Fruit packing houses stack crates by hand: 50 crates to a pallet, the top ones above head height. Our firm builds packing machinery and wants to sell them a gantry layer palletizer, about 25 a year. It takes filled open crates one by one from the packing line, long side across the flow. It forms them into layers, stacks the layers on a pallet, brings in empty pallets and passes full ones out to a forklift.

The packing lines are low, and the customers want no crate elevator. Halls are dry but dusty, and the crates carry traces of fruit wax. The guard fence and the control cabinet are supplied separately.

| Need | Target or limit |
|---|---|
| Crate | 600 x 400 x 203 mm, up to 36 kg |
| Layer | five crates, 180 kg |
| Pallets | 1,000 x 1,200 and 800 x 1,200 mm, 150 mm high |
| Full stack | ten layers |
| Rate | 300 crates an hour |
| Height at which crates arrive | at most 900 mm |
| Height at which pallets are carried | at most 450 mm |
| Space, length x width x height | 7.7 x 2.7 x 4.3 m |
| Mass without goods | at most 3,000 kg |
| Supply | 400 V three-phase, 7.97 kW of motors; air at 6 bar |
| Hall temperature | 5 to 35 °C |
| Safety | EN 415-4; the raised load is held mechanically, without power or air, before anyone enters |
| Works cost | about €45,000 |

The designer's answer:

**What the load cases are**

A layer weighs 180 kg and a full pallet 10 x 180 + 28 = 1,828 kg. At 300 crates an hour there are 60 s for each layer. I estimate the lifting carriage at 509 kg, so 689 kg hang from the hoist, or 6.76 kN.

**1. Form the layer low, and let the carriage sink round the stack**

Forming layers above the finished stack would need a table 2.6 m up and a crate elevator. I put the belt at 814 mm and the deck at 812. The carriage must then come down past a half-built stack, so it is an open frame: two side plates joined only behind and beyond the pallet.

The empty pallet waits under the table. A waiting place between table and portal would add a metre and make the machine 7.95 m long.

**2. Two columns, one hoist shaft**

With a single mast the load would hang about 1 m to the side, which puts another 6.8 kN m on its rollers. Between two columns only the forward overhang remains, and they share it. Even if all 689 kg hung at the stack's middle, 742 mm forward of the chains, each roller would see 6.76 x 0.742 / 0.55 / 2 = 4.6 kN. More roller spacing would cost roof height, so the carriage's side plates stay 655 mm high.

The columns are 5 mm sheet folded to 446 x 140 mm, with a welded angle behind each rail, where the rollers press. The rails are 25 x 40 mm 42CrMo4. Under 4.6 kN a 52 mm roller makes about 560 MPa of contact pressure, and S235 begins to yield at about 420.

One shaft drives two 12B-1 chains, which keeps both sides level without synchronised motors. The chains break at about 29 kN each, so one alone still has a factor of 4.3. The 45 mm C45 shaft overhangs its bearing by about 0.1 m under 4.1 kN, which gives 46 MPa.

**3. Counterweight: enough for the motor, no more**

Without one, 6.76 kN at 0.5 m/s needs 3.4 kW. That means a 4 kW motor and 8.97 kW in all, over the supply. Balancing the carriage and half a layer would add some 450 kg and pass 3,000 kg. Two weights of 74 kg fit inside the columns and bring the need to 2.65 kW, so 3 kW serves if the estimated masses hold.

The hoist's gear unit sits on the shaft inside the top beam, and its motor lies along the machine. In line with the shaft, outside a column, the 420 mm barrel alone would make the machine 2.72 m wide.

**4. Carry on a plate, set down from clamps**

Open crates give suction nothing to hold, and clamps alone would have to carry the layer the whole way. A sliding plate carries it instead. It is 4 mm polished stainless steel on 20 mm ribs; paint would wear off under sliding crates. Its top stops 40 mm above the stack, so the ribs pass 16 above it.

A bar swings down behind the layer, three clamps square it, and the plate draws back. The hoist then lowers the clamped layer the last 40 mm. The far and end clamps close to the end of their stroke and are the datum; the near one squeezes.

**5. What the axes need and get**

| Axis | Needs | Gets |
|---|---|---|
| Hoist | (509 + 180 − 148) x 9.81 = 5.3 kN | 5.65 kN; 3 kW, 19:1 |
| Plate | 180 x 9.81 x 0.25 = 440 N | 1,000 N; 0.75 kW, 10:1 |
| Pusher | 180 x 9.81 x 0.35 = 620 N | 1,100 N; 0.55 kW, 15:1 |
| Infeed belt, three crates held by the stop, friction 0.3 on either face | 108 x 9.81 x 0.6 x 0.042 = 27 N m | 29 N m; 0.37 kW, 15:1 |
| Pallet zone | 1,828 x 9.81 x 0.2 x 0.046 = 165 N m | 216 N m; 1.1 kW, 40:1 |
| Side clamp | layer as a flat arch: 1,766 x 1.2 / 8 / 0.19 = 1.4 kN | 1.56 kN; bore 63 |
| Holding bar, down | 440 x 0.415 = 183 N m | 1,870 x 0.314 = 587 N m; bore 63 |
| Holding bar, raised | 18 x 9.81 x 0.385 = 68 N m | 1,680 x 0.069 = 116 N m |
| Blade lift | about 31 kg, 300 N | 990 N; bore 50 |
| Pallet centring, empty pallet | 28 x 9.81 x 0.3 = 82 N | 630 N; bore 40 |
| Row stop | about 6 kg, 60 N | 630 N; bore 40 |
| Crate turner | swings only its finger; a fixed stop takes the crate's push | 10 N m; rotary actuator |

Short moves between two fixed ends use air cylinders, which cost less than motors with encoders. A rotary actuator swings a finger into the belt's path to turn the crates that must lie the other way, and the row stop squares them.

**6. Pallet conveyor under everything**

Chains run at 392 mm, with each zone's gearmotor between the strands so that it needs no height of its own. Empty pallets ride on two strands, loaded ones on three.

If one cross tie took a whole pallet, with its feet 770 mm either side of the middle, a 100 x 50 x 5 tube would see about 180 MPa; a 3 mm wall would see about 260 and yield. The polyethylene wear strips are located by one screw and slotted at the others. The longest free length, 1,050 mm, grows about 3 mm over 15 K, and the slots give 4 either way.

The counterweights' guides, the crate guides and the deck liner are held in the same way. The counterweights' guides move about 3.5 mm at their end bolts, 1,248 mm from the middle one, where plain holes would give 1.5. The crate guides and the liner grow 2 to 3 mm, where plain holes would give about 1 at most. The liner's fixed screw is beside the infeed belt, whose frame is only 2 mm away. All these screws are drawn up only lightly, in threadlocker, so that the plastic can slide.

**7. Holding the load**

The hoist has a spring brake. Two 25 mm bolts spring into racks on the columns when the air goes off. One bolt carrying everything sees 6,760 / 487 = 14 MPa in shear and, 11 mm out of its guide, 6,760 x 11 / 1,516 = 49 MPa in bending. The guard doors may open only when both bolts are seen in their slots. The bolts' reed switches report over the ordinary fieldbus, so they need a safe path too. Pilot check valves keep the clamps shut. But a layer hanging in them has only friction and trapped air to hold it, so the doors must also stay locked until it stands on the plate or the stack. That takes safety switches on plate and clamps. What they look at, and how their signals safely reach the cabinet, has still to be worked out. The raised pusher blade and holding bar hang on trapped air alone, and need catches.

**Making 25 a year**

Nothing needs a mould or a costly tool, as the cost aim demands.
- Steel plates, columns, table rails and covers: S235, laser cut and folded, then welded and powder coated. The columns' holes for the guide rails are jig-drilled.
- Tube beams, legs and cross ties: sawn hollow section.
- Shafts: ground bar, sawn, with milled keyways where they carry torque.
- Studs and guide rods: turned from bright bar.
- Guide rails: bar bought quenched and tempered, drilled from the jig that also drills the columns.
- Carrying plate and its ribs: 304 stainless, laser cut and sawn, welded and left bare.
- Wear strips, counterweight guides, crate guides and deck liner: polyethylene, sawn, milled and drilled.
- Clamp faces: cut from NBR sheet with a simple steel-rule die.
- Bought: gearmotors, cylinders, bearings, chains, belts, track rollers, sensors.

**Cables and hoses**

Cabinet cables plug into a terminal box behind the far column. One energy chain in that column feeds the carriage, and one on the far rail feeds the pusher. Bus modules on table and conveyor keep the sensor leads short. The air unit sits behind the same column, and the hoses to carriage and pusher share the two energy chains.

**Assembly and service**

1. Bolt the two conveyor frames together, level them, and fit strips, shafts and chains.
2. Stand and anchor the far column, bring in the carriage on stands, close the near column on its rollers, and anchor that too.
3. Drop in the hoist shaft, pin the chains and bolt on the top beam. Only then may the stands go, for until then nothing else surely holds the carriage up.
4. Level the carriage on the two bolts under each chain anchor, and set the eccentric rollers to 0.1 mm of play.
5. Bring in the table and bolt it to the columns through slots and packers.
6. Fit boxes, cables and hoses; test brake, bolts and stops.

Belts and chains tighten by slides and slotted take-ups. The infeed belt unbolts as a unit.

**Check against the brief**

| Target | Verdict |
|---|---|
| Crate, layer of 180 kg | drives met at the estimated masses, but hoist and infeed belt not shown, with under a tenth in hand; grip and the plate's sag to be tested |
| 1,000 mm pallet | met: the crates cover 600 + 400 by 3 x 400 mm |
| 800 mm pallet | missed in part: it is carried and stopped, but only four crates fit a layer (2 x 400 by 2 x 600 mm), which the buyer has yet to confirm, and the end clamp stays 200 mm short of it; it needs a bolt-on spacer 200 mm deep with a rubber face, whose leverage on the guide rods has to be worked out |
| Ten layers | met: the raised carriage clears the 2,572 mm stack top by 238 |
| 300 crates an hour | to be tested; of the 60 s a layer, hoist and plate take 2 x (1.6 / 0.5 + 1.25 / 0.6) = 11 s at the tenth layer and the pusher's full travel 2 x 2.2 / 0.4 = 11 s, before row forming, acceleration, clamping and, once a pallet, 2.5 / 0.17 = 15 s of pallet change; a time chart is needed, also for the 48 s of a four-crate layer |
| Crate height, pallet height | met: 814 of 900 and 392 of 450 mm |
| Space | met: 6.95 x 2.39 x 3.83 m of 7.7 x 2.7 x 4.3 |
| Mass | met by estimate: 2,600 of 3,000 kg |
| Supply | met: 7.97 kW, 400 V, 6 bar |
| Dust, fruit wax | motors IP55, track rollers and idlers sealed; photocells and grip to be tested |
| 5 to 35 °C | met: the long plastic parts are each located by one screw and slotted at the others; the counterweights' guides move most, about 3.5 mm, and the slots give 4 |
| EN 415-4, held load | missed while a layer hangs in the clamps alone, blade and holding bar lack catches, and the lock bolts' signals lack a safe path; the rest to be tested with fence and cabinet |
| €45,000 | not costed, and the parts list must be priced before release; served by untooled sheet and bar, one hoist motor, and air for the short moves |

Weak spots that stay open:
- The hoist has 6 % in hand at its rated force, so the carriage may grow by only 35 kg. It must be weighed, and the counterweights enlarged if it is heavier.
- The infeed belt has 2 N m in hand. A fourth crate riding up behind a held row asks 4 more, which the motor can give only for a short time. A 20:1 unit would cover it at three quarters of the speed; whether the rate allows that must be worked out.
- The clamps have only about a tenth in hand, and the rubber needs a friction of 883 / 1,560 = 0.57. Wet or waxy crates may slip, though only 40 mm. If they do so in the test, the clamps need a larger bore.
- The loaded plate's tip may sink about 5 mm of its 16 mm clearance, an estimate still to be tested.
- Rack slots are 60 mm apart, so the carriage may have to move before the bolts drop in. Without power that takes a hand release on the brake, which isn't in the model yet.
- The first layer is set down only 15 mm above the lower overtravel switch.
- The portal needs its floor anchors, for the load hangs forward of its feet. The hoist's peak of 11 kN and the counterweights' 1.45 can pull up 12.45 kN, at most 662 mm forward of the columns' front flanges. Each column's rear anchor, 383 mm behind that flange, then sees 12.45 x 0.662 / 0.383 / 2 = 10.8 kN, with the portal's own weight left out. So they are M16 anchors approved for 12 kN of working pull each, and every hall's floor has to be checked for that before the machine is set up.

The model that follows can't be released yet: it still needs the safety switches on plate and clamps, a safe path for the lock bolts' signals, the catches for blade and holding bar, the hand release on the hoist's brake, and the spacer for 800 mm pallets.

design.py (build123d, millimetres) builds the pieces and their assembly, and ends with product, the parts list, where each made piece names the folder of its shop programs. Part 1 of 6:

FILE: design.py
"""Two-column portal layer palletizer: forming table with pusher, portal, lifting carriage and pallet conveyor.
X runs from the table to the full pallet, Y across (near side -Y), Z up; the origin is on the floor under the portal."""
import math
from collections import Counter
from contextlib import contextmanager

from build123d import *


NEAR, FAR = SIDES = (-1, 1)
CLEAR = {4: 4.5, 5: 5.5, 6: 6.6, 8: 9, 10: 11, 12: 13.5, 14: 16, 16: 17.5}  # screw: its clearance hole
SINK = 2.25  # a countersink's mouth, in screw diameters
EDGE_BREAK = 0.3  # on the cut edges that a hand meets
TUBE_WALL, SLEEVE_WALL = 3, 4  # of the frames' hollow sections and of the legs' sleeves

# Goods
CRATE_L, CRATE_W, CRATE_H, CRATE_WALL = 600, 400, 203, 16
PALLET_L, PALLET_W, PALLET_H = 1000, 1200, 150
SHORT_PALLET_L = 800  # EN 13698-1
STACK_X, FULL_X, LAYER_X = 885, 2860, -1525  # middles of the growing stack, the full one and the layer on the deck
STACK_LAYERS, FULL_LAYERS = 5, 10
BELT_CRATE = (-2380, -200)

# Drive parts
CHAIN_PITCH, CHAIN_H, CHAIN_W, CHAIN_ROLLER, CHAIN_PIN, CHAIN_INNER, TOOTH_W = 19.05, 16, 22, 12, 5.7, 15.6, 11  # ISO 606 12B-1
HOIST_TEETH, CONV_TEETH = 21, 15
HOIST_R, CONV_R = (CHAIN_PITCH / 2 / math.sin(math.pi / n) for n in (HOIST_TEETH, CONV_TEETH))
PULLEY_R, PULLEY_TEETH, PULLEY_W, BELT_W, BELT_T = 40, 32, 30, 20, 3  # HTD 8M
IDLER_W = 40
ROD_D, SHAFT_D, HOIST_SHAFT_D, LEAD_IN = 20, 25, 45, 0.5
KEYS = {ROD_D: (6, 6, 3.5), SHAFT_D: (8, 7, 4), HOIST_SHAFT_D: (14, 9, 5.5)}  # DIN 6885 A: width, height, depth in the shaft
WHEEL_KEYS, GEAR_KEYS = {SHAFT_D: 32, HOIST_SHAFT_D: 50}, {ROD_D: 50, SHAFT_D: 80, HOIST_SHAFT_D: 140}  # their lengths
KEY_SHIFT, HUB_SCREW = 12, 24  # from a wheel's plane toward its hub: the key's middle, the set screw
# Flange bearings by shaft: side, bolt spacing, bolt, flange, housing, whole height, seat, inner ring
BEARINGS = {SHAFT_D: (95, 70, 10, 14, 27, 36, 52, 34), HOIST_SHAFT_D: (137, 105, 14, 18, 38, 52, 85, 57)}
OVAL_BOLTS = 99
# Worm units by centre distance: foot face, bolt spacing, half the hub, half the housing
WORMS = {50: (85, 88, 46, 60), 75: (119, 120, 60, 86)}
WORM_FACE, WORM_BOLTS = WORMS[50][:2]
WORM_REACH = 100  # from the wall
MOUNT_D, MOUNT_H, MOUNT_HOLE, BRACKET_T = 26, 9, 18, 6  # a worm unit rides on its shaft, and two rubber mounts take its torque
MOTORS = {"Plate": (145, 480, 50), "Pusher": (145, 570, 50), "Conveyor": (156, 400, 75), "Infeed": (125, 320, 50)}  # diameter, length from the shaft, worm unit
# KR19, KR35, KR52: diameter, width, stud, its length, its thread's length
SIDE_ROLLER, SMALL_ROLLER, LARGE_ROLLER = (19, 11, 8, 20, 10), (35, 18, 16, 32.5, 17), (52, 24, 20, 41, 21)
COLLARS, ECCENTRIC, SET_PLAY = {SMALL_ROLLER: (20, 14), LARGE_ROLLER: (24, 18)}, 1, 0.1  # KRE35, KRE52: the collar and its length; its throw; the play it is set to
ROLLER_PLAY, SIDE_LUG_T = 1, 10  # the side rollers' play, on each side
THIN_NUT = {10: 5, 12: 6, 16: 8, 20: 10}  # ISO 4035
LIFT_ROD_D, BUSH_WALL, BUSH_L, BUSH_LIP = 25, 1.5, 11.5, 1.5  # ISO 3547 flanged bushes
BUSH_D, LIFT_BUSH_D = ROD_D + 2 * BUSH_WALL, LIFT_ROD_D + 2 * BUSH_WALL
# ISO 15552 by bore: cap, length less stroke, screw spacing, screw, collar, its height, rod, shoulder, thread, pitch, its length
CYLINDERS = {40: (54, 105, 38, 6, 35, 21, 16, 30, 12, 1.25, 24), 50: (64, 106, 46.5, 8, 40, 28, 20, 37, 16, 1.5, 32), 63: (75, 121, 56.5, 8, 45, 27, 20, 37, 16, 1.5, 32)}
SENSOR_D, SENSOR_OUT, SENSOR_BACK, LUG_L, LUG_W, LUG_T = 12, 22, 62, 100, 30, 5
JUNCTION_BOLTS, BUS_BOLTS, STOP_BOX_BOLTS, AIR_UNIT_BOLTS, BOX_PAD_T = 60, 150, 90, 150, 5
CARRIER_W, CARRIER_AXIS, CARRIER_END_L, CARRIER_SCREWS = 56, 22.5, 60, [(-40, -20), (-40, 20)]  # energy chains; the axis is above an end bracket's seat
SLIDE_T, SLIDE_TAB, SLIDE_TRAVEL = 8, 160, 16  # belt tensioner: the idler's slide, whose tab comes out through the wall
SLIDE_BOLTS = [(u, v) for u in (-35, 35) for v in (-28, 28)] + [(-80, 0), (80, 0)]
JACK_GAP, JACK_BOLTS, JACK_OUT = 212, 64, 14  # its jack screw's block: from the idler, its bolts' spacing, the screw from the wall

# Portal
COL_W, COL_D, COL_T, COL_Y, COL_TOP, FOOT_TOP, BASE_T = 446, 140, 5, 1088, 3620, 280, 12
COL_IN, COL_BACK, COL_SIDE = COL_Y - COL_D, COL_Y - COL_T, COL_W / 2 - COL_T
BASE_X, BASE_W, BASE_Y = (-260, 305), 220, 1033
CLEAT_BOLTS = [(-192 + 79 * k, 37) for k in range(5)]
BEAM_TOP, BEAM_Y, BEAM_T = 3828, 973, 4
PAD_W, PAD_L, PAD_T, PAD_BOLTS, PAD_Y = 56, 100, 12, 44, 1016
GUIDE_X, STRIP_Z, STRIP_BOLT, STRIP_FOOT, STRIP_BAR_T = 15, (300, 3400), 39, 6, 8
STRIP_ROWS = [802 + 624 * k for k in range(5)]
GUIDE_T, GUIDE_W, GUIDE_Z = 25, 40, (440, 3480)
GUIDE_FACE, GUIDE_SCREW_Y, GUIDE_SCREWS = COL_SIDE - GUIDE_T, 980, [sum(GUIDE_Z) / 2 + 498 * k for k in range(-3, 4)]
GUIDE_HOLE, GUIDE_ZONE = 5.8, 0.6  # ISO 273 coarse for M5; one drill jig serves rails and columns, and holds their holes in a zone so wide
STIFFENER_W, STIFFENER_T, STIFFENER_Z = 40, 4, (300, 3330)  # closes the corner behind each rail into a box
CHAIN_Y, HOIST_Z, TAKEUP_Z, TAKEUP_BOLT_Z = 1006, 3650, 135, 178
HOIST_X, LIFT_RUN_X = GUIDE_X + HOIST_R, GUIDE_X + 2 * HOIST_R
HOIST_MOTOR_Y, HOIST_GEAR_W, TORQUE_STUD = -780, 170, (-115, 62)  # the stud's place from the shaft
HEAD_T, HEAD_Z = 15, (3540, 3740)
WEIGHT_L, WEIGHT_D, WEIGHT_W, WEIGHT_Z = 880, 110, 100, 1160
WEIGHT_GAP, SHOE_W, SHOE_T = 20, 116, 6  # the gap for the chain, and the shoes that run in the strips
BUFFER_X, BUFFER_Y, BUFFER_H, HOIST_BUFFER_H, BUFFER_LUG_T = -168, 900, 50, 80, 20
HOIST_RANGE = (-1415, 910)  # between the buffers; the first layer is set down 20 above the lower ones
TIE_X, TIE_ROW, TIE_T = -196, [867 + 151 * k for k in range(10)], 8
UPPER_TIE_BOLTS, LOWER_TIE_BOLTS = [(TIE_X, z) for z in TIE_ROW[4:7]], [(-275, 480), (-275, 530)]
TIE_EAR_Y, LOWER_TIE_Y = 1078, 1082  # packers, chosen on site, fill the gaps under the ties
FENCE_BOLTS, FOOT_BOLTS = [(-110, 2240), (-70, 2240), (-142, 3050)], [(-186, 133), (186, 133)]
DOUBLER_BOLTS = [(x, 3360 + 50 * k) for x in (-180, -147) for k in range(4)] + [(-100, 3520), (-100, 3554), (0, 3518), (0, 3547), (0, 3576)]
DUCT_Y, DUCT_Z, LEG_DUCT_Z, DUCT_W = -998, (1712, 3322), (660, 1220), 60
SWITCH_BOX, AIR_INLET, LEAD_HOLE, ANCHOR, ANCHOR_BOLTS = (-1005, 3405), (185, 3574), (1052, 3572), (1026, 3386), (26, 54)
SWITCH_HOLE_Z = 3532  # the hoist switches' leads enter the near column
SPARE_HOLES = [(x, 3480 + 45 * k) for x in (65, 135) for k in range(3)]
MAIN_BOX, STOP_BOX, AIR_UNIT = (-50, 1060), (-20, 1350), (20, 1880)  # behind the far column
CABLE_WINDOW, WINDOW_SIZE, HOSE_HOLE_D, HOSE_HOLES = (-120, MAIN_BOX[1]), (30, 64), 30, [(-155, AIR_UNIT[1]), (-79, 2310), (-102, 2350)]
BOX_WINDOW = MAIN_BOX[0] - CABLE_WINDOW[0], CABLE_WINDOW[1] - MAIN_BOX[1]
RISER_Y = 1065  # the fixed cables in the far column
LOOP_X, LOOP_Z, LOOP_ENDS = -90, 1280, (2200, 250)  # the hoist's energy chain: its lowest point, its ends on column and carriage
RACK_Y, RACK_T, RACK_PITCH, RACK_SLOTS = 996, 10, 60, range(-24, 16)  # for the lock bolts

# Carriage; heights count from its underside
CAR_Z, CHEEK_Y, CHEEK_T, CAR_X, CAR_H, CHEEK_H = 1885, 838, 10, (-1010, 1730), 655, 222
CHEEK_IN, ARCH_HOLES = CHEEK_Y - CHEEK_T, [(680, 550), (800, 470), (850, 365), (1010, 365)]
NOTCH_X, NOTCH_H = (615, 1125), 195  # in each cheek, at the side clamp
NOTCH_BAR_H = 50
CROSS_BEAM, CAR_DUCT, FRONT_BEAM_W, FRONT_BEAM_H, FRONT_BEAM_Z = (-150, 595), (-770, 630), 100, 60, 250
BLOCK_W, BLOCK_H, BLOCK_L, BLOCK_T, BLOCK_Z, FLANK_Z = 50, 70, 107, 20, (50, 600), (125, 525)  # the guide rollers' brackets
BLOCK_X, FLANK_Y = GUIDE_FACE - LARGE_ROLLER[0] / 2, COL_IN - CHEEK_Y - LARGE_ROLLER[0] / 2
BLOCK_OUT = 45  # from a roller to the face of its bracket that meets a buffer
BRACKET_Z = (BLOCK_Z[0] - BLOCK_OUT, BLOCK_Z[1] + BLOCK_OUT)
BUFFER_Z = [CAR_Z + z + travel for z, travel in zip(BRACKET_Z, HOIST_RANGE)]
CHAIN_LUG_Z, CHAIN_LUG_T, HANGERS, SLACK_TRAVEL = 190, 20, 38, 68  # the carriage hangs on two bolts under each chain's anchor
EAR_T, EAR_L, ANCHOR_H, ARCH_Z = 15, 12, 25, (55, 85)  # the ears that the chains' ends are pinned to
ANCHOR_Z = CHAIN_LUG_Z + SLACK_TRAVEL
LOCK_X, LOCK_Z, LOCK_D, LOCK_STROKE, LOCK_W, LOCK_Y = -151, 330, 25, 25, 40, (74, 152)  # the lock bolts; their guides' ends from the cheek
LOCK_ARM_T, LOCK_SCREWS = 15, [(y, z) for y in (98, 130) for z in (-28, 28)]
LOCK_CYLINDER_L, LOCK_SPACING, LOCK_SHOULDER = 39 + LOCK_STROKE, 26, 6  # ISO 21287, bore 25
PLATE_X, PLATE_Y, PLATE_TOP, PLATE_T, PLATE_STROKE = (-930, 280), 771, 52, 4, 1250
LIP_L, LIP_Y, LIP_ANGLE, STEP_DOWN = 30, 715, 15, 6  # the layer steps down from the deck, over a lead-in on the plate
RUNNER_T, RUNNER_Z, RIB_X = 16, (26, 66), [-905 + 285 * k for k in range(5)]
PLATE_ROLLERS, TRACK_Z, TRACK_W, TRACK_H, TRACK_T = (-850, -480, -190, 180), 50, 38, 48, 4
PLATE_SIDE_ROLLERS, PLATE_SIDE_GAP = [(-780, 54), (110, 54)], CHEEK_IN - TRACK_T - PLATE_Y - RUNNER_T
STOP_L, STOP_T, STOP_BUFFER, STOP_BOLTS, SMALL_BUFFER_H = 68, 25, 53, 20, 25
TRACK_X = (PLATE_X[0] - SMALL_BUFFER_H, PLATE_X[1] + PLATE_STROKE + SMALL_BUFFER_H)
PLATE_ROLLER_Z = TRACK_Z - TRACK_H / 2 + TRACK_T + SMALL_ROLLER[0] / 2
STOP_X, STOP_Z = (TRACK_X[0] - STOP_T / 2, TRACK_X[1] + STOP_T / 2), sum(RUNNER_Z) / 2
PLATE_SHAFT_X, PLATE_IDLER_X, PLATE_SHAFT_Z, PLATE_BELT_Y, PLATE_GRIP_X = 1600, -790, 117, 764, -90
PLATE_BEARING_Y = 700  # the seats of the plate shaft's inner bearings
GRIP_L, GRIP_W, GRIP_T, GRIP_BOLTS, SEAT_T = 120, 46, 10, (80, 33), 8
LEDGE_L, LEDGE_T, LEDGE_Y, LEDGE_SCREWS, LEDGE_SCREW_Z = 1290, 4, 707, (-570, -190, 190, 570), -26
LEDGE_TOE = 1.5  # degrees: the guides close in from 714 to 680, which is inside the open clamps
# The far and end clamps close to the end of their stroke, and are the layer's datum; the near one has stroke left, and squeezes at 5.5 bar
CLAMP_OPEN = {"near clamp": 90, "far clamp": 100, "end clamp": 100}
CLAMP_BORE, SQUEEZE = 63, 0.5  # the rubber faces give so much
CLAMP_STROKE, CLAMP_L, CLAMP_H, FACE_T, CLAMP_T, CLAMP_RODS = 100, 900, 100, 10, 4, 240
CLAMP_WALL, CLAMP_WALL_T, CLAMP_W = CHEEK_Y - PALLET_W / 2 + SQUEEZE, 8, 380  # the wall's distance from the layer
FRONT_BEAM_X = STACK_X + PALLET_L / 2 - SQUEEZE + CLAMP_WALL - FRONT_BEAM_W / 2
CLAMP_COVER = CLAMP_WALL + CLAMP_WALL_T + CYLINDERS[CLAMP_BORE][1] + CLAMP_STROKE
CLAMP_TIES, COVER_T, SHELF_Z, SHELF_L, SHELF_T = [(x, z) for x in (-158, 158) for z in (-88, 22)], 5, 42, 150, 4
SIDE_CLAMP_Z, END_CLAMP_Z, VALVE_BOLTS = 115, 155, 50
HOLD_PIVOT, HOLD_ELBOW, HOLD_PIN, HOLD_STUB, HOLD_BASE = (440, 635), (290, 450), (335, 335), (362, 257), (-315, 457)
HOLD_BAR, HOLD_L, ARM_Y, ARM_T, HOLD_SWING = (335, 220), 1340, 816, 10, 50
HOLD_BORE, HOLD_CYL_Y, HOLD_STROKE, EYE_D, EYE_W, EYE_ROOM = 63, -770, 200, 16, 21, 22
CAR_BOX, CAR_BOX_SIZE, MAIN_BOX_SIZE = (-205, 740, 670), (160, 270, 120), (300, 400, 120)
CAR_GLANDS = [(u, z) for z in (24, 44, 64) for u in (-30, -10, 10, 30)]  # across the box, and from its back
MAIN_GLANDS, TOP_GLANDS = [(u, z) for z in (26, 56, 86) for u in range(-66, 67, 22)], [(-30, 26), (-105, 26), (36, 26), (24, 86), (58, 86)]
DIN_RAIL, POWER_RAIL, SIGNAL_RAIL, MODULE_H = 42, -90, 90, 90  # above a box's middle
MANIFOLD_Y, HOLD_VALVE_Y, LOCK_VALVE_Y = 670, -600, 480  # on the cross beam
CAR_BOX_BOLTS, MAIN_BOX_BOLTS = [(u, v) for u in (-55, 55) for v in (-15, 110)], (160, 280)
CHEEK_SENSORS = [(PLATE_GRIP_X - 50, 86), (PLATE_GRIP_X + PLATE_STROKE, 86), (450, 13)]  # plate home, plate out, top of the stack

# Table
TABLE_Y, LEG_X, LEG_W, LEG_D, SLEEVE_Z, FOOT_T = 1098, (-3092, -360), 80, 100, 300, 12
LEG_Y, LEG_BOLTS = TABLE_Y - LEG_D / 2, (370, 450)
RAIL_X, RAIL_Z, RAIL_W, RAIL_T = (-3348, LEG_X[1] - LEG_W / 2), (1320, 1505), 80, 5
RAIL_WEB = TABLE_Y - RAIL_T
TRAY_SCREWS, TRAY_Z = (-2980, -2780, -2170, -1970, -1360, -1160), 1484
TROUGH_X, TROUGH_Y, TROUGH_T, PUSH_BUFFER = (-2480, -570), 1058, 2, (1012, 1290)
RAIL_BOLTS, RAIL_HOLES, SLEEVE_HOLE_Z = [(-3048, 1427), (-2077, 1433), (-2077, 1405)], [(LEG_X[0], 1350), (-460, 1475), (-460, 1380)], 1258  # for the fence
SIDE_BEAM_Z, DECK_BEAM_X, BEARER_Y, TIE_BAR_X = (510, 590), (-1855, -1085), 660, -3145
END_T, END_FLANGES, CLEAT_L, CLEAT_W, CLEAT_T, CLEAT_SCREWS = 4, (28, 160), 140, 60, 8, (43, 123)
TIE_CLEAT_X = TIE_BAR_X - 20
DECK_Z, DECK_X, DECK_Y, DECK_T, DECK_RIB_X = 812, (-1915, -1020), 810, 3, [-1885 + 207 * k for k in range(5)]
LINER_T, LINER_Y, LINER_SCREWS = 6, 630, [(x, y) for x in (-1980, -1160) for y in (-300, 300)]  # the layer slides on polyethylene
SHEET_Z, BELT_Z = DECK_Z - LINER_T, DECK_Z + 2
DECK_GUIDE_X, DECK_GUIDE_Y, DECK_GUIDE_L, DECK_GUIDE_FEET = -1480, 735, 700, 560
INFEED_X, INFEED_W, INFEED_GAP, INFEED_T, DRUM_Y, DRUM_D, DRUM_L = -2460, 800, 840, 5, (-780, 1000), 80, 810
BAND_T, DRUM_WALL, VEE_W, VEE_H, VEE_GROOVE = 2, 10, 10, 6, (14, 9, 7)  # the belt's V-guide, and its groove's mouth, floor and depth
BED_RIB_Y, BELT_TAKEUP, BELT_JACK_Y, BELT_JACK_OUT = (-560, 110, 780), (-16, 8), -690, 9  # the idle drum's travel, and its jack screws' lugs
BEARER_Z, BELT_FOOT_L = SIDE_BEAM_Z[1] + 60, 50
GATE_Y, GATE_AXIS, GATE_H, GATE_T, GATE_RODS, GATE_STROKE, GATE_VALVE_Y = -845, -872, 100, 5, 600, 100, -760
GATE_PLATE_Z, GATE_PLATE_T = 636, 8
GATE_Z = GATE_PLATE_Z + CYLINDERS[40][7] + THIN_NUT[12]
TO_ROW_STOP = BELT_CRATE[1] - CRATE_W / 2 - GATE_Y
AT_DECK = DECK_Z - STEP_DOWN - CAR_Z - PLATE_TOP  # the hoist, with the plate at the deck
DRUM_Z = BELT_Z - BAND_T - DRUM_D / 2
TABLE_BOX = (-1600, 560)  # behind the far side beam
TURNER, TURNER_ARM, TURNER_W, TURNER_BOLTS, TURNER_Z = (-1990, 690), 300, 36, 36, 820
TURNER_T, TURNER_BLOCK_H, ACTUATOR_H, ACTUATOR_HUB = 12, 50, 80, (32, 38)  # the hub's diameter and half its length
ACTUATOR_Z = -TURNER_BLOCK_H - ACTUATOR_H + ACTUATOR_HUB[1]

# Pusher
PUSH_SHAFT_X, PUSH_IDLER_X, PUSH_Z, PUSH_BELT_Y, PUSH_MOTOR_Y, PUSH_STROKE = -3248, -580, 1412, 1056, -918, 2200
PUSH_BEARING_Y, HUB_SLOT = TABLE_Y - RAIL_W, 56  # the seats of the pusher shaft's inner bearings, and their slots, which clear the pulleys' hubs
BLADE_X, BLADE_L, BLADE_W, BLADE_Z, BLADE_T, YOKE_Z, LIFT_STROKE = -3060, 1200, 48, (835, 997), 4, (959, 975), 350
LIFT_RODS, LIFT_ROD_L = (-328, -100, 100, 328), 970
BUSH_PLATE_Y, BUSH_PLATE_T, BUSH_PLATE_BOLTS = sum(LIFT_RODS[2:]) / 2, 10, (60, 270)
BRIDGE_X, BRIDGE_Y, BRIDGE_TOP, BRIDGE_T = (-3120, -2900), 975, 1361, 4
TOWER_W, TOWER_D, TOWER_Z, TOWER_T, TOWER_CAP_T = 730, 90, (1376, 1917), 4, 8
TROLLEY_X, TROLLEY_Y, TROLLEY_T, TROLLEY_DECK_T, PUSH_GRIP_X = (-2990, -2662), 1016, 16, 8, -2895
TROLLEY_SIDE_ROLLERS = [(-2800, 1348)]  # one is enough, for the two belts keep the bridge square
TROLLEY_BOLTS = [(-2928, 450), (-2928, 700), (-2928, 945), (-2968, 945)]
TROLLEY_ROLLERS, UNDER_ROLLERS = ([(x, z) for x in (TROLLEY_X[0] + 30, TROLLEY_X[1] - 30)]
                                  for z in (RAIL_Z[0] + RAIL_T + SMALL_ROLLER[0] / 2, RAIL_Z[0] - SMALL_ROLLER[0] / 2))
POST, POST_H, LIFT_VALVE = (-2866, 900), 310, (-20, 1540)
SADDLE_Z, SADDLE_T = BRIDGE_TOP + TROLLEY_DECK_T + POST_H, 4
PUSH_LOOP_ENDS = (POST[0] - 64 + PUSH_STROKE / 2, POST[0] - 64)  # the pusher's energy chain, in the trough and on the saddle

# Pallet conveyor
CONV_TOP, STRANDS, STRAND_T, STRAND_TOP = 392, (-530, 0, 530), 4, 360
BEARING_PAD_T, BEARING_PAD_W, BEARING_PAD_LIP = 12, OVAL_BOLTS + 36, 30  # the lip reaches past the shaft on the slot's side
STRAND_OUT = STRANDS[-1] + IDLER_W / 2 + STRAND_T + BEARING_PAD_T
ZONES = {"Infeed": (-3010, 290, -1352), "Stacking": (410, 2150, 877), "Outfeed": (2270, 3520, 2909)}  # end wheels, drive
END_WHEEL_Z, CONV_DRIVE_Z, SNUB_X = CONV_TOP - CHAIN_H / 2 - CONV_R, 205, 128
SNUB_Z, SNUB_SLOT = END_WHEEL_Z - 2 * CONV_R, (98, 162)  # a snub wheel tightens its chain as it moves toward the drive
STRIP_SHORT, STRIP_END = 60, 40  # a wear strip ends so far before each end wheel, and so far beyond its last screw
WEAR_H, WEAR_LIP = CONV_TOP - CHAIN_H - STRAND_TOP, 5
STRIP_GAP, STRIP_SLOT = 6, 8  # the strips grow with warmth: the gap between an infeed strand's two, and a screw's travel in its slot
STRIP_RUN = {zone: x1 - x0 - 2 * (STRIP_SHORT + STRIP_END) for zone, (x0, x1, _) in ZONES.items()}  # from a strand's first screw to its last
INFEED_STRIP_PITCH = (STRIP_RUN["Infeed"] + STRIP_GAP) / 2 + STRIP_END
# The screw that locates each strip, and its slots' distances from that screw
STRIP_X = {"Infeed": [(sum(ZONES["Infeed"][:2]) + s * INFEED_STRIP_PITCH) / 2 for s in SIDES], "Stacking": [sum(ZONES["Stacking"][:2]) / 2], "Outfeed": [ZONES["Outfeed"][0] + STRIP_SHORT + STRIP_END]}
STRIP_SLOTS = {"Infeed": [s * (STRIP_RUN["Infeed"] - INFEED_STRIP_PITCH) / 2 for s in SIDES], "Stacking": [s * STRIP_RUN["Stacking"] / 2 for s in SIDES], "Outfeed": [STRIP_RUN["Outfeed"]]}
TUBE_X, TUBE_Y, TUBE_Z, TUBE_W = (-2880, 250, 3380), 695, (60, 160), 50
FLANGE_T, FLANGE_BOLTS = 8, [(48, -28), (48, 28)]  # the conveyor is two frames, bolted together behind the columns
TIES_X, FEET_X, FEET_Y = (-2830, -1040, 90, 610, 1950, 2450, 3320), (-2745, -970, 400, 2245, 3322), 770
CROSS_TIE_WALL, FOOT_ANGLE_T = 5, 10  # one tie and its two feet carry most of a full pallet
FOOT_ANGLE_Z = TUBE_Z[0] + 10
PALLET_GUIDE_X, PALLET_GUIDE_Y, PALLET_GUIDE_Z, PALLET_GUIDE_T = (-3040, 200), (-620, 602), 410, 5  # a pallet can stray only toward the centring pad
FENCE_X, FENCE_STAYS, STAY_T = (280, 1400), (520, 880, 1240), 8  # the centring pad clamps the pallet against a fence
CENTRE_X, CENTRE_Y, CENTRE_Z, CENTRE_POSTS, CENTRE_VALVE = 870, -758, 415, 220, -105
CENTRE_PAD_T = 30  # the pad meets the pallet with stroke left
CONVEYOR_BOX = (-400, sum(TUBE_Z) / 2)  # inside the far base tube

# Sensors
SWITCH_Y, OVERTRAVEL, SLOW_DOWN = -884, (5, 30), 230  # before the lower and the upper buffers; in the last stretch the hoist creeps at 100 mm/s
SWITCH_Z = (BUFFER_Z[0] + OVERTRAVEL[0], BUFFER_Z[0] + SLOW_DOWN, BUFFER_Z[1] - SLOW_DOWN, BUFFER_Z[1] - OVERTRAVEL[1])
PALLET_EYES, PALLET_EYE_Y = {TIES_X[1]: -100, TIES_X[3]: -105, TIES_X[6]: -100}, -265  # a cross tie; the next pallet waits at the first, clear of the carriage
STOP_EYE = (STACK_X + PALLET_L / 2, STRANDS[0] - IDLER_W / 2 - STRAND_T - LUG_L + LUG_W / 2, STRAND_TOP)  # the pallet creeps until its leading edge is here
SHORT_STOP_EYE = (STOP_EYE[0] - PALLET_L + SHORT_PALLET_L, 2 * STRANDS[0] - STOP_EYE[1], STRAND_TOP - 40)  # a short pallet stops here, with its trailing edge under the holding bar too
HOME_GAP = 25
PUSH_HOME, PUSH_END = (BRIDGE_X[0] - HOME_GAP - SENSOR_OUT, -955, RAIL_Z[0] - LUG_W / 2), (TROLLEY_ROLLERS[-1][0] + PUSH_STROKE, 1052, RAIL_Z[0] - LUG_W / 2)
ROW_EYE, LAYER_EYE = (INFEED_X - INFEED_GAP / 2 - INFEED_T - LUG_L + LUG_W / 2, -640, 800), (DECK_X[1] - 20, -DECK_Y - 50, SHEET_Z + LUG_T)
DECK_EYE, HEIGHT_EYE = (-1240, DECK_GUIDE_Y + 25, SHEET_Z + 125), (1548, -790, FRONT_BEAM_Z + 30 + LUG_W / 2)

# Earthing bosses
EARTH_H, COLUMN_EARTH, CARRIAGE_EARTH, CONVEYOR_EARTH, STRAP = 22, (70, 760), (-108, 440), (-295, 110), (1040, 450)


# Modelling aids. A point across an axis is (y, z) for X, (x, z) for Y and (x, y) for Z.

def across(axis, level):
    return {"X": Plane.YZ.offset(level), "Y": Plane.XZ.offset(-level), "Z": Plane.XY.offset(level)}[axis]


def both(length):
    return -length / 2, length / 2


def grid(w, h, at=(0, 0)):
    return [(at[0] + u, at[1] + v) for u in sorted({*both(w)}) for v in sorted({*both(h)})]


def prism(sketch, axis, span, mode=Mode.ADD):
    """Extrudes a sketch along an axis, from one level to another."""
    extrude(across(axis, min(span)) * sketch, abs(span[1] - span[0]), dir=getattr(Axis, axis).direction, mode=mode)


def block(x, y, z, mode=Mode.ADD):
    with Locations((sum(x) / 2, sum(y) / 2, sum(z) / 2)):
        Box(abs(x[1] - x[0]), abs(y[1] - y[0]), abs(z[1] - z[0]), mode=mode)


def rounds(axis, d, span, points=((0, 0),), mode=Mode.ADD):
    with BuildSketch() as sketch:
        with Locations(*points):
            Circle(d / 2)
    prism(sketch.sketch, axis, span, mode)


def holes(axis, d, points=((0, 0),), span=(-4000, 4000)):
    rounds(axis, d, span, points, Mode.SUBTRACT)


def slots(axis, d, length, points, angle=0, span=(-4000, 4000)):
    with BuildSketch() as sketch:
        with Locations(*points):
            SlotCenterToCenter(length, d, rotation=angle)
    prism(sketch.sketch, axis, span, Mode.SUBTRACT)


def tapped(at, into, d, depth, pitch):
    """A blind tapped hole, with its core drilled three pitches deeper."""
    core, deep = (d - pitch) / 2, depth + 3 * pitch
    with Locations(Plane(at, z_dir=into)):
        add(spun([(0, 0), (d / 2, 0), (d / 2, depth), (core, depth), (core, deep), (0, deep + 0.6 * core)]), mode=Mode.SUBTRACT)


def countersinks(points, out, d=6, hole=CLEAR[6]):
    """Holes for ISO 10642 heads."""
    with Locations(*[Plane(p, z_dir=out) for p in points]):
        CounterSinkHole(hole / 2, SINK * d / 2, 100, 90)


def sink_slots(face):
    """Countersinks the slots in a face for M6 heads."""
    chamfer([edge for wire in face.inner_wires() for edge in wire.edges()], (SINK * 6 - CLEAR[6]) / 2)


def outline(*corners):
    """A polygon; a third number rounds that corner."""
    flat = [c[:2] for c in corners]
    turn = sum(a[0] * b[1] - a[1] * b[0] for a, b in zip(flat, flat[1:] + flat[:1]))
    with BuildSketch() as sketch:
        Polygon(*(flat if turn > 0 else flat[::-1]), align=None)
        for u, v, radius in (c for c in corners if len(c) == 3):
            fillet(sketch.vertices().sort_by_distance((u, v, 0))[0], radius)
    return sketch.sketch


def oblong(u, v, radius=0):
    return outline(*[(a, b, radius) if radius else (a, b) for a, b in ((u[0], v[0]), (u[1], v[0]), (u[1], v[1]), (u[0], v[1]))])


def hexagon(flats):
    with BuildSketch() as sketch:
        RegularPolygon(flats / 2, 6, major_radius=False)
    return sketch.sketch


def folded(points, t, ratio=1):
    """The section of a folded sheet. The points follow one face, the metal lies to their left, and the inner radius is so many times t."""
    points = [Vector(p) for p in points]
    lefts = [Vector(0, 0, 1).cross((b - a).normalized()) for a, b in zip(points, points[1:])]
    face, back, inner, outer = [], [], (ratio * t,), (ratio * t + t,)
    for p, a, b in zip(points, lefts[:1] + lefts, lefts + lefts[-1:]):
        q, turn = p + (a + b) * (t / (1 + a.dot(b))), a.cross(b).Z
        radii = ((), ()) if abs(turn) < 1e-6 else (outer, inner) if turn > 0 else (inner, outer)
        face.append((p.X, p.Y, *radii[0]))
        back.append((q.X, q.Y, *radii[1]))
    return outline(*face, *back[::-1])


def break_edges(part, t, size, *bores):
    """Chamfers both faces of a wall t thick, round its outline, windows, slots, cut bolt holes and the bores named. Size 0 leaves the blank as it is cut."""
    skin = [face for face in part.faces() if face.area > 0.6 * t * sum(edge.length for edge in face.edges())]
    rims = [edge for face in skin for edge in face.edges()]
    faces_at, cut = Counter(rims), [d for d in (*CLEAR.values(), *bores) if d > max(t, CLEAR[6])]
    if size:
        chamfer([edge for edge in rims if faces_at[edge] == 1 and (not edge.is_closed or round(2 * edge.radius, 2) in cut)], size)


def deburred(section, axis, span, t, edge):
    """A plain plate, folded strip or tube, t thick, with its edges broken."""
    with BuildPart() as part:
        prism(section, axis, span)
        break_edges(part, t, edge)
    return part.part


def hollow(w, h, wall):
    """A cold-formed hollow section to EN 10219."""
    with BuildSketch() as sketch:
        RectangleRounded(w, h, 2 * wall)
        RectangleRounded(w - 2 * wall, h - 2 * wall, wall, mode=Mode.SUBTRACT)
    return sketch.sketch


def spun(profile):
    """A solid turned about Z from (radius, z) corners."""
    with BuildPart() as part:
        revolve(Plane.XZ * outline(*profile), Axis.Z)
    return part.part


def length_of(section, axis, span):
    """A plain length of stock, or a plain plate."""
    with BuildPart() as part:
        prism(section, axis, span)
    return part.part


def bar_of(d, bore, length):
    """Round bar or tube that stands on z = 0."""
    with BuildPart() as part:
        rounds("Z", d, (0, length))
        if bore:
            holes("Z", bore)
    return part.part


def wrap(wheels, out):
    """The area inside a band that runs anticlockwise round wheels (u, v, radius), so far outside them. A negative radius presses from outside."""
    wheels = [(Vector(u, v), r + out) for u, v, r in wheels]
    normals = []
    for (a, ra), (b, rb) in zip(wheels, wheels[1:] + wheels[:1]):
        normals.append(math.atan2((b - a).Y, (b - a).X) - math.acos((ra - rb) / (b - a).length))
    on = lambda k, angle: wheels[k][0] + Vector(math.cos(angle), math.sin(angle)) * wheels[k][1]
    with BuildSketch() as sketch:
        with BuildLine():
            for k, (start, end) in enumerate(zip(normals[-1:] + normals, normals)):
                sweep = (end - start) % math.tau if wheels[k][1] > 0 else -((start - end) % math.tau)
                ThreePointArc(on(k, start), on(k, start + sweep / 2), on(k, end))
                Line(on(k, end), on((k + 1) % len(wheels), end))
        make_face()
    return sketch.sketch


# Portal

def column_section(side):
    """Open toward the carriage; the outer face lies on y = 0."""
    w, d = COL_W / 2, COL_D * side
    return folded([(w, -d), (w, 0), (-w, 0), (-w, -d)][::side], COL_T)


def strip_bolts(middle=GUIDE_X):
    return [(middle + s * STRIP_BOLT, z) for z in STRIP_ROWS for s in SIDES]


def duct_screws(span):
    return span[0] + 60, span[1] - 60


def loop_screws(mouth):
    return [(LOOP_X + v, mouth - u) for u, v in CARRIER_SCREWS]


def anchor_bolts(side):
    return [(y, z) for y, z in grid(*ANCHOR_BOLTS, ANCHOR) if side == FAR or z < ANCHOR[1]]


def column(side, edge):
    with BuildPart() as part:
        prism(column_section(side), "Z", (FOOT_TOP, COL_TOP))
        holes("Y", CLEAR[8], strip_bolts() + DOUBLER_BOLTS)
        holes("Y", CLEAR[10], [(TIE_X, z) for z in TIE_ROW])
        holes("X", 5, [(side * (GUIDE_SCREW_Y - COL_Y), z) for z in GUIDE_SCREWS])
        holes("Y", CLEAR[8], SPARE_HOLES)
        holes("X", HOSE_HOLE_D, [(side * (LEAD_HOLE[0] - COL_Y), LEAD_HOLE[1])], (-COL_W, 0))
        holes("X", CLEAR[6], [(side * (y - COL_Y), z) for y, z in anchor_bolts(side)], (-COL_W, 0))
        if side == NEAR:
            holes("X", HOSE_HOLE_D, [(COL_Y - LEAD_HOLE[0], SWITCH_HOLE_Z)], (0, COL_W))
            holes("X", 4, [(DUCT_Y + COL_Y, z) for z in duct_screws(DUCT_Z)] + grid(0, JUNCTION_BOLTS, (SWITCH_BOX[0] + COL_Y, SWITCH_BOX[1])), (-COL_W, 0))
            holes("Y", 12.5, [AIR_INLET])
            holes("Y", 8, FENCE_BOLTS)
        else:
            holes("Y", 5, grid(*MAIN_BOX_BOLTS, MAIN_BOX))
            holes("Y", 4, grid(0, STOP_BOX_BOLTS, STOP_BOX) + grid(AIR_UNIT_BOLTS, 0, AIR_UNIT) + loop_screws(LOOP_ENDS[0]))
            holes("Y", HOSE_HOLE_D, HOSE_HOLES)
            slots("Y", *WINDOW_SIZE, [CABLE_WINDOW])
        break_edges(part, COL_T, edge, HOSE_HOLE_D)
    return part.part


def make_near_column(edge=EDGE_BREAK):
    return column(NEAR, edge)


def make_far_column(edge=EDGE_BREAK):
    return column(FAR, edge)


def column_foot(side, edge):
    with BuildPart() as part:
        prism(column_section(side), "Z", (BASE_T, FOOT_TOP))
        slots("Y", CLEAR[10], 80, grid(2 * STRIP_BOLT, 0, (GUIDE_X, TAKEUP_BOLT_Z)), 90)
        holes("Y", CLEAR[8], CLEAT_BOLTS)
        holes("Y", 8, FOOT_BOLTS)
        break_edges(part, COL_T, edge)
    return part.part


def make_near_column_foot(edge=EDGE_BREAK):
    return column_foot(NEAR, edge)


def make_far_column_foot(edge=EDGE_BREAK):
    return column_foot(FAR, edge)


def make_base_plate(edge=EDGE_BREAK):
    with BuildPart() as part:
        prism(oblong(BASE_X, both(BASE_W), 6), "Z", (0, BASE_T))
        holes("Z", CLEAR[16], grid(340, 0, (10, 0)) + grid(0, 140, (268, 0)))  # M16 floor anchors, approved for 12 kN of pull each
        break_edges(part, BASE_T, edge)
    return part.part


def make_base_cleat():
    with BuildPart() as part:
        block(both(420), both(10), (BASE_T, BASE_T + 50))
        holes("Y", 8, CLEAT_BOLTS)
    return part.part


def make_column_doubler():
    with BuildPart() as part:
        prism(outline((-200, 3340, 5), (-125, 3340, 5), (-125, 3495, 10), (20, 3495, 5), (20, 3595, 5), (-80, 3595, 5), (-170, 3530, 5), (-200, 3530, 5)), "Y", both(8))
        holes("Y", 8, DOUBLER_BOLTS)
    return part.part


def make_cable_anchor():
    """The rising cables are tied to its arm."""
    arm = RISER_Y - 6 - ANCHOR[0]
    with BuildPart() as part:
        prism(folded([(110, arm), (0, arm), (0, -25)], 6), "Z", both(80))
        holes("X", 6, grid(*ANCHOR_BOLTS))
        holes("Y", 6, grid(44, 40, (80, 0)))
    return part.part


def make_column_stiffener():
    return length_of(folded([(-STIFFENER_W, COL_BACK - COL_IN - GUIDE_W), (-STIFFENER_W, 0), (0, 0)], STIFFENER_T), "Z", both(STIFFENER_Z[1] - STIFFENER_Z[0]))


def guide_holes(x):
    return [(x, GUIDE_SCREW_Y - COL_IN, z - sum(GUIDE_Z) / 2) for z in GUIDE_SCREWS]


def make_guide_rail():
    """Bright bar, bought quenched and tempered. The rollers press it on the column's flange and stiffener; its screws only keep it there."""
    with BuildPart() as part:
        block((-GUIDE_T, 0), (0, GUIDE_W), both(GUIDE_Z[1] - GUIDE_Z[0]))
        countersinks(guide_holes(-GUIDE_T), (-1, 0, 0), 5, GUIDE_HOLE)
    return part.part


def make_lock_rack():
    levels = [CAR_Z + LOCK_Z + k * RACK_PITCH for k in RACK_SLOTS]
    with BuildPart() as part:
        block(both(2 * (COL_SIDE - STIFFENER_W + LOCK_X)), (0, RACK_T), (levels[0] - RACK_PITCH, levels[-1] + RACK_PITCH))
        slots("Y", LOCK_D + 3, 12, [(0, z) for z in levels], 90)
    return part.part


def make_tie_ear():
    with BuildPart() as part:
        (x, low), (_, high) = LOWER_TIE_BOLTS
        prism(outline((x - 25, low - 25, 8), (-COL_W / 2, low - 25), (-COL_W / 2, high + 25), (x - 25, high + 25, 8)), "Y", both(10))
        holes("Y", 10, LOWER_TIE_BOLTS)
    return part.part


def make_tie_nut_bar():
    with BuildPart() as part:
        block((TIE_X - 10, TIE_X + 10), both(12), (UPPER_TIE_BOLTS[0][1] - 20, UPPER_TIE_BOLTS[-1][1] + 20))
        holes("Y", 10, UPPER_TIE_BOLTS)
    return part.part


def make_buffer_lug():
    with BuildPart() as part:
        prism(oblong((-COL_SIDE - BUFFER_X, 42), (-42, COL_IN + GUIDE_W - BUFFER_Y), 3), "Z", both(BUFFER_LUG_T))
        holes("Z", 12)
    return part.part


def make_head_plate(edge=EDGE_BREAK):
    """Carries a UCF209 bearing; the hoist shaft drops into its slot."""
    with BuildPart() as part:
        prism(oblong(both(2 * COL_SIDE), HEAD_Z, 8), "Y", both(HEAD_T))
        block(both(COL_W), both(HEAD_T), (HEAD_Z[0], COL_TOP - 10))
        slots("Y", HOIST_SHAFT_D + 15, 200, [(HOIST_X, HOIST_Z + 100)], 90)
        holes("Y", 14, grid(*[BEARINGS[HOIST_SHAFT_D][1]] * 2, (HOIST_X, HOIST_Z)))
        holes("Y", CLEAR[16], [(HOIST_X + TORQUE_STUD[0], HOIST_Z + TORQUE_STUD[1])])
        break_edges(part, HEAD_T, edge)
    return part.part


def make_column_pad():
    with BuildPart() as part:
        block(both(PAD_W), both(PAD_L), (0, PAD_T))
        slots("Z", CLEAR[12], 8, grid(0, PAD_BOLTS), 90)  # the columns are set to the carriage's width
    return part.part


def make_beam_pad():
    with BuildPart() as part:
        block(both(PAD_W + 2 * (COL_T - BEAM_T)), both(PAD_L), (0, PAD_T))
        holes("Z", 12, grid(0, PAD_BOLTS))
    return part.part


def beam_slope():
    """The sloped corner: its length and its lean from upright."""
    run, rise = COL_Y - BEAM_Y, BEAM_TOP - 2 * BEAM_T - COL_TOP
    return math.hypot(run, rise), math.degrees(math.atan2(run, rise))


def make_top_beam(edge=EDGE_BREAK):
    w, shoulder = COL_W / 2, BEAM_TOP - 2 * BEAM_T - EDGE_BREAK  # the slopes end just under the bends
    with BuildPart() as part:
        prism(folded([(w, COL_TOP), (w, BEAM_TOP), (-w, BEAM_TOP), (-w, COL_TOP)], BEAM_T), "Y", both(2 * COL_Y))
        for s in SIDES:
            prism(outline((s * COL_Y, COL_TOP), (s * BEAM_Y, shoulder), (s * BEAM_Y, BEAM_TOP), (s * COL_Y, BEAM_TOP)), "X", both(COL_W), Mode.SUBTRACT)
        y, z = HOIST_MOTOR_Y, HOIST_Z + 104
        prism(outline((y - 115, COL_TOP), (y - 115, z, 70), (y + 175, z, 70), (y + 270, COL_TOP)), "X", (-w, 0), Mode.SUBTRACT)  # for the motor
        break_edges(part, BEAM_T, edge)
    return part.part


def make_beam_end(edge=EDGE_BREAK):
    """Lies flush in the beam's sloped corner; z runs up the slope."""
    w, length = COL_W / 2 - BEAM_T, beam_slope()[0] + BEAM_T
    return deburred(outline((-w, 3), (w, 3), (w, length, 5), (-w, length, 5)), "Y", (-BEAM_T, 0), BEAM_T, edge)


def weight_strip(hand):
    """A polyethylene profile: its foot lies under the strip bar, and the counterweight's shoes run in its groove."""
    u, tip, lip = WEIGHT_W / 2 + 1, SHOE_W / 2 + 0.5, COL_BACK - CHAIN_Y - WEIGHT_D / 2 + 0.5
    corners = [(28, 0), (u + 18, 0), (u + 18, 32), (u, 32), (u, lip), (tip, lip), (tip, lip - SHOE_T - 1), (u, lip - SHOE_T - 1), (u, STRIP_FOOT), (28, STRIP_FOOT)]
    with BuildPart() as part:
        prism(outline(*[(hand * a, b) for a, b in corners]), "Z", STRIP_Z)
        middle = STRIP_ROWS[2]  # this bolt locates it; it slides along the others as it grows
        holes("Y", CLEAR[8], [(hand * STRIP_BOLT, middle)])
        slots("Y", CLEAR[8], STRIP_SLOT, [(hand * STRIP_BOLT, z) for z in STRIP_ROWS if z != middle], 90)
    return part.part


def make_left_weight_strip():
    return weight_strip(-1)


def make_right_weight_strip():
    return weight_strip(1)


def make_strip_bar():
    with BuildPart() as part:
        block(both(WEIGHT_W), (0, STRIP_BAR_T), STRIP_Z)
        holes("Y", 8, strip_bolts(0))
    return part.part


def make_takeup_plate():
    with BuildPart() as part:
        prism(oblong((-50, 115), (TAKEUP_Z - 40, TAKEUP_BOLT_Z + 30), 8), "Y", both(10))
        holes("Y", 10, grid(2 * STRIP_BOLT, 0, (GUIDE_X, TAKEUP_BOLT_Z)))
    return part.part


def post(d, length, thread, depth, pitch):
    """A turned stud that is welded on at z = 0 and tapped at its free end."""
    with BuildPart() as part:
        rounds("Z", d, (0, length))
        chamfer(part.edges().group_by(Axis.Z)[-1], 1)
        tapped((0, 0, length), (0, 0, -1), thread, depth, pitch)
    return part.part


TAKEUP_AXLE = (32, COL_BACK - 10 - CHAIN_Y - IDLER_W / 2, 16, 24, 2)


def make_takeup_axle():
    return post(*TAKEUP_AXLE)


def make_torque_spacer():
    return bar_of(50, 18, COL_IN - HEAD_T + HOIST_MOTOR_Y - HOIST_GEAR_W / 2)


def make_weight_slab():
    return length_of(oblong(both((WEIGHT_W - WEIGHT_GAP) / 2), both(WEIGHT_D)), "Z", (0, WEIGHT_L))


def make_weight_filler():
    return length_of(oblong(both(WEIGHT_GAP), both(40)), "Z", (0, WEIGHT_L))


def make_weight_shoe():
    return length_of(oblong(both(SHOE_W), both(120), 7), "Y", both(SHOE_T))


def ear_pins(span):
    return span[0] - EAR_L, span[1] + EAR_L


def chain_ears(span):
    """An ear below and one above a bar; each takes the pin of a 12B-1 connecting link."""
    low, high = ear_pins(span)
    with BuildSketch() as sketch:
        SlotCenterPoint((0, (low + high) / 2), (0, high), CHAIN_H)
    prism(sketch.sketch, "Y", both(EAR_T))
    holes("Y", CHAIN_PIN + 0.1, [(0, low), (0, high)])


def make_weight_jaw():
    """An arch on the counterweight, to which the chain's two ends are pinned."""
    w, (low, high) = WEIGHT_W / 2 - 5, ARCH_Z
    with BuildPart() as part:
        prism(outline((-w, 0), (-20, 0), (-20, low, 5), (20, low, 5), (20, 0), (w, 0), (w, high, 25), (-w, high, 25)), "Y", both(EAR_T))
        chain_ears(ARCH_Z)
    return part.part


def make_chain_anchor():
    """Is pinned into the lift chain. Its two bolts level the carriage; if that is stopped from below, or the chain parts, the anchor sinks away from its switch."""
    with BuildPart() as part:
        block(both(HANGERS + 18), both(EAR_T), (0, ANCHOR_H))
        chain_ears((0, ANCHOR_H))
        holes("Z", 10, grid(HANGERS, 0))
    return part.part


# Shafts of ground h7 bar lie along z: diameter, ends, and the middles of their keyways for wheels and for a drive, which face +x
CONV_MOTOR_Y = STRANDS[-1] - IDLER_W / 2 - STRAND_T - WORM_REACH
INFEED_OUT = INFEED_GAP / 2 + INFEED_T
SHAFTS = {
    "Hoist shaft": (HOIST_SHAFT_D, both(2 * CHAIN_Y + 40), both(2 * (CHAIN_Y - KEY_SHIFT)), [HOIST_MOTOR_Y]),
    "Plate shaft": (SHAFT_D, (-CHEEK_Y - 40, CHEEK_Y + 160), both(2 * (PLATE_BELT_Y - KEY_SHIFT)), [CHEEK_Y + WORM_REACH]),
    "Pusher shaft": (SHAFT_D, both(2 * TABLE_Y + 80), both(2 * (PUSH_BELT_Y - KEY_SHIFT)), [PUSH_MOTOR_Y]),
    "Conveyor shaft": (SHAFT_D, both(2 * STRAND_OUT + 80), STRANDS, [CONV_MOTOR_Y]),
    "Drive drum shaft": (SHAFT_D, (-INFEED_OUT - 158, INFEED_OUT + 40), (), [-INFEED_OUT - WORM_REACH]),
    "Idle drum shaft": (SHAFT_D, both(2 * INFEED_OUT + 80), (), ()),
    "Turner shaft": (ROD_D, (-TURNER_BLOCK_H - ACTUATOR_H - 12, TURNER_T), (), [ACTUATOR_Z]),
}


def keyways(name):
    """Each one's middle and length."""
    d, _, wheels, gears = SHAFTS[name]
    return sorted([(z, WHEEL_KEYS[d]) for z in wheels] + [(z, GEAR_KEYS[d]) for z in gears])

def shaft(name):
    d, ends = SHAFTS[name][:2]
    width, _, depth = KEYS[d]
    with BuildPart() as part:
        rounds("Z", d, ends)
        chamfer(part.edges().filter_by(GeomType.CIRCLE), LEAD_IN)
        for z, length in keyways(name):
            slots("X", width, length - width, [(0, z)], 90, (d / 2 - depth, d))  # DIN 6885 keyway
    return part.part


def bearing_plate(section, slot=SHAFT_D + 10):
    """Takes an ISO 3228 oval flange unit; the shaft comes into its slot from -z."""
    with BuildPart() as part:
        prism(section, "Y", both(BEARING_PAD_T))
        slots("Y", slot, 100, [(0, -50)], 90)
        holes("Y", 10, grid(OVAL_BOLTS, 0))
    return part.part


def make_hoist_shaft():
    return shaft("Hoist shaft")


def make_box_pad():
    with BuildPart() as part:
        prism(oblong(both(40), both(BUS_BOLTS + 20), 4), "Z", (-BOX_PAD_T, 0))
        holes("Z", 4, grid(0, BUS_BOLTS))
    return part.part


def make_sensor_lug():
    with BuildPart() as part:
        prism(oblong((-LUG_W / 2, LUG_L - LUG_W / 2), both(LUG_W), 3), "Z", (-LUG_T, 0))
        holes("Z", SENSOR_D)  # M12 x 1
    return part.part


# Carriage

def tensioner_holes(x, z, jack):
    """In a wall, for an idler and its slide; jack: the side that the jack screw is on."""
    slots("Y", CLEAR[12], SLIDE_TRAVEL, [(x, z)])
    slots("Y", CLEAR[8], SLIDE_TRAVEL, [(x + u, z + v) for u, v in SLIDE_BOLTS])
    prism(Pos(x + jack * (SLIDE_TAB - 10), z) * oblong(both(SLIDE_TRAVEL + 22), both(56), 3), "Y", both(40), Mode.SUBTRACT)
    holes("Y", 5, grid(0, JACK_BOLTS, (x + jack * JACK_GAP, z)))


def make_cheek(edge=EDGE_BREAK):
    """The carriage's side and its arched rib."""
    (x0, x1), (n0, n1) = CAR_X, NOTCH_X
    with BuildPart() as part:
        prism(outline((x0, 0, 5), (n0, 0, 5), (n0, NOTCH_H, 10), (n1, NOTCH_H, 10), (n1, 0, 5), (x1 - 65, 0, 60), (x1, 60, 60), (x1, 240, 15), (1640, 280, 100),
                      (HOLD_PIVOT[0], 280), (HOLD_PIVOT[0], CAR_H), (-390, CAR_H, 75), (-340, CHEEK_H, 10), (x0, CHEEK_H, 5)), "Y", both(CHEEK_T))
        with BuildSketch(Plane.XZ):
            with BuildLine():
                ThreePointArc((1190, 280), (850, 522), (HOLD_PIVOT[0], CAR_H))
                Polyline((HOLD_PIVOT[0], CAR_H), (HOLD_PIVOT[0], 280), (1190, 280))
            make_face()
        extrude(amount=CHEEK_T / 2, both=True)
        for window in (outline((265, 612, 50), (590, 592, 300), (770, 425, 55), (520, 405, 300), (300, 480, 90)),
                       outline((-60, 505, 30), (70, 495, 70), (150, 290, 40), (-40, 280, 70))):
            prism(window, "Y", both(CHEEK_T), Mode.SUBTRACT)
        slots("Y", 56, 670, [(715, 305)])
        slots("Y", SHAFT_D + 10, 200, [(PLATE_SHAFT_X, PLATE_SHAFT_Z - 100)], 90)
        holes("Y", 10, grid(*[BEARINGS[SHAFT_D][1]] * 2, (PLATE_SHAFT_X, PLATE_SHAFT_Z)))  # UCF205
        tensioner_holes(PLATE_IDLER_X, PLATE_SHAFT_Z, 1)
        holes("Y", CLEAR[8], [p for x in STOP_X for p in grid(0, STOP_BOLTS, (x, STOP_Z))])
        holes("Y", 10, [HOLD_PIVOT])
        holes("Y", SENSOR_D, CHEEK_SENSORS)  # M12 x 1
        holes("Y", 4, loop_screws(LOOP_ENDS[1]))
        holes("Y", CLEAR[10], ARCH_HOLES)
        break_edges(part, CHEEK_T, edge)
    return part.part


def make_cheek_stiffener():
    """Flat bar across the cheek's notch, behind the track. It holds the foot of a side clamp's wall against the squeeze."""
    return length_of(oblong(both(CHEEK_T), both(NOTCH_BAR_H)), "X", NOTCH_X)


def make_cross_beam():
    with BuildPart() as part:
        prism(hollow(100, 80, 4), "Y", both(2 * CHEEK_IN))
        holes("Z", 4, [(0, y) for y in duct_screws(CAR_DUCT)], (0, 40))
        holes("X", 4, [p for y in (MANIFOLD_Y, HOLD_VALVE_Y, LOCK_VALVE_Y) for p in grid(VALVE_BOLTS, 0, (y, 0))], (0, 50))
    return part.part


def make_front_beam():
    return length_of(hollow(FRONT_BEAM_W, FRONT_BEAM_H, 4), "Y", both(2 * CHEEK_IN))


def make_rear_bar():
    return length_of(hollow(50, 25, 2.5), "Y", both(2 * CHEEK_IN))


def make_plate_track(edge=EDGE_BREAK):
    """A folded channel; its inside is masked from the powder, and greased."""
    h = TRACK_H / 2
    return deburred(folded([(-h, TRACK_W), (-h, 0), (h, 0), (h, TRACK_W)], TRACK_T), "X", TRACK_X, TRACK_T, edge)


def make_track_stop():
    with BuildPart() as part:
        block(both(STOP_T), (-STOP_L, 0), both(40))
        holes("X", 6, [(-STOP_BUFFER, 0)])
        for z in both(STOP_BOLTS):
            tapped((0, 0, z), (0, -1, 0), 8, 18, 1.25)
    return part.part


def make_roller_rib():
    return length_of(oblong(both(BLOCK_W), (-BLOCK_OUT, BLOCK_T - BLOCK_OUT)), "Y", (0, BLOCK_L - BLOCK_T))


def make_roller_block():
    with BuildPart() as part:
        block(both(BLOCK_W), (BLOCK_L - BLOCK_T, BLOCK_L), (-BLOCK_OUT, BLOCK_H - BLOCK_OUT))
        holes("Y", COLLARS[LARGE_ROLLER][0])  # H7, for KRE52
    return part.part


def make_guide_cover():
    low, high = BRACKET_Z
    return length_of(outline((0, low), (BLOCK_L - 3, low, 5), (BLOCK_L - 3, high, 5), (0, high)), "X", both(8))


def make_chain_arm():
    """A rib between two roller brackets. It carries the flank rollers and the chain lug, and is the cam of the hoist's switches."""
    low, high, root = BRACKET_Z[0] + BLOCK_T, BRACKET_Z[1] - BLOCK_T, 50
    first, last = FLANK_Z[0] - 30, FLANK_Z[1] + 30
    with BuildPart() as part:
        prism(outline((0, low), (root, low), (root, first, 10), (BLOCK_L, first, 10), (BLOCK_L, last, 10), (root, last, 10), (root, high), (0, high)), "X", both(BLOCK_T))
        holes("X", COLLARS[LARGE_ROLLER][0], [(FLANK_Y, z) for z in FLANK_Z])  # H7, for KRE52
        slots("X", 44, 32, [(0, 252)])  # for the cables
    return part.part


def make_chain_lug():
    """A fork round the lift chain, which rests on the heads of the anchor's bolts."""
    with BuildPart() as part:
        block((-40, BLOCK_X + BLOCK_W / 2 - BLOCK_T - LIFT_RUN_X), (CHEEK_Y - CHAIN_Y, 18), both(CHAIN_LUG_T))
        prism(oblong(both(CHAIN_H + 4), (-CHAIN_W / 2 - 3, 30), 2), "Z", both(CHAIN_LUG_T), Mode.SUBTRACT)
        holes("Z", CLEAR[10], grid(HANGERS, 0))
    return part.part


def make_lock_arm():
    with BuildPart() as part:
        prism(outline((0, -120), (LOCK_Y[1] - 8, -42, 5), (LOCK_Y[1] - 8, 42, 5), (0, 120)), "X", both(LOCK_ARM_T))
        holes("X", 10, LOCK_SCREWS)
    return part.part


def make_lock_guide():
    with BuildPart() as part:
        block(both(LOCK_W), LOCK_Y, both(80))
        holes("Y", LOCK_D)  # H7
        holes("X", CLEAR[10], LOCK_SCREWS)
        for x, z in grid(LOCK_SPACING, LOCK_SPACING):
            tapped((x, LOCK_Y[0], z), (0, 1, 0), 4, 12, 0.7)
    return part.part


LOCK_BOLT = (LOCK_D - 0.1, LOCK_Y[1] - LOCK_Y[0] - LOCK_SHOULDER, 8, 18, 1.25)


def make_lock_bolt():
    """Its cylinder's spring shoots it into the rack whenever the air is off."""
    return post(*LOCK_BOLT)


def ledge_place(side):
    return Pos(CAR_X[0] + LEDGE_L / 2, side * LEDGE_Y, CHEEK_H) * Rot(0, 0, -LEDGE_TOE if side == FAR else 180 + LEDGE_TOE)


def guide_ledge(side, edge):
    """Its flange widens toward the pallet."""
    local = lambda x, y: tuple((ledge_place(side).inverse() * Pos(x, side * y, 0)).position)[:2]
    (x0, x1), wide = both(2 * CAR_X[1]), CHEEK_IN + 60
    with BuildPart() as part:
        prism(folded([(CHEEK_IN - LEDGE_Y + 25, 0), (0, 0), (0, -44)], LEDGE_T), "X", both(LEDGE_L))
        prism(outline(local(x0, CHEEK_IN), local(x1, CHEEK_IN), local(x1, wide), local(x0, wide)), "Z", both(20), Mode.SUBTRACT)
        holes("Y", CLEAR[6], [(x, LEDGE_SCREW_Z) for x in LEDGE_SCREWS])
        holes("Z", CLEAR[8], [local(*p) for p in grid(*GRIP_BOLTS, (PLATE_GRIP_X, PLATE_BELT_Y))])  # a key reaches the belt clamp's screws
        break_edges(part, LEDGE_T, edge)
    return part.part


def make_near_guide_ledge(edge=EDGE_BREAK):
    return guide_ledge(NEAR, edge)


def make_far_guide_ledge(edge=EDGE_BREAK):
    return guide_ledge(FAR, edge)
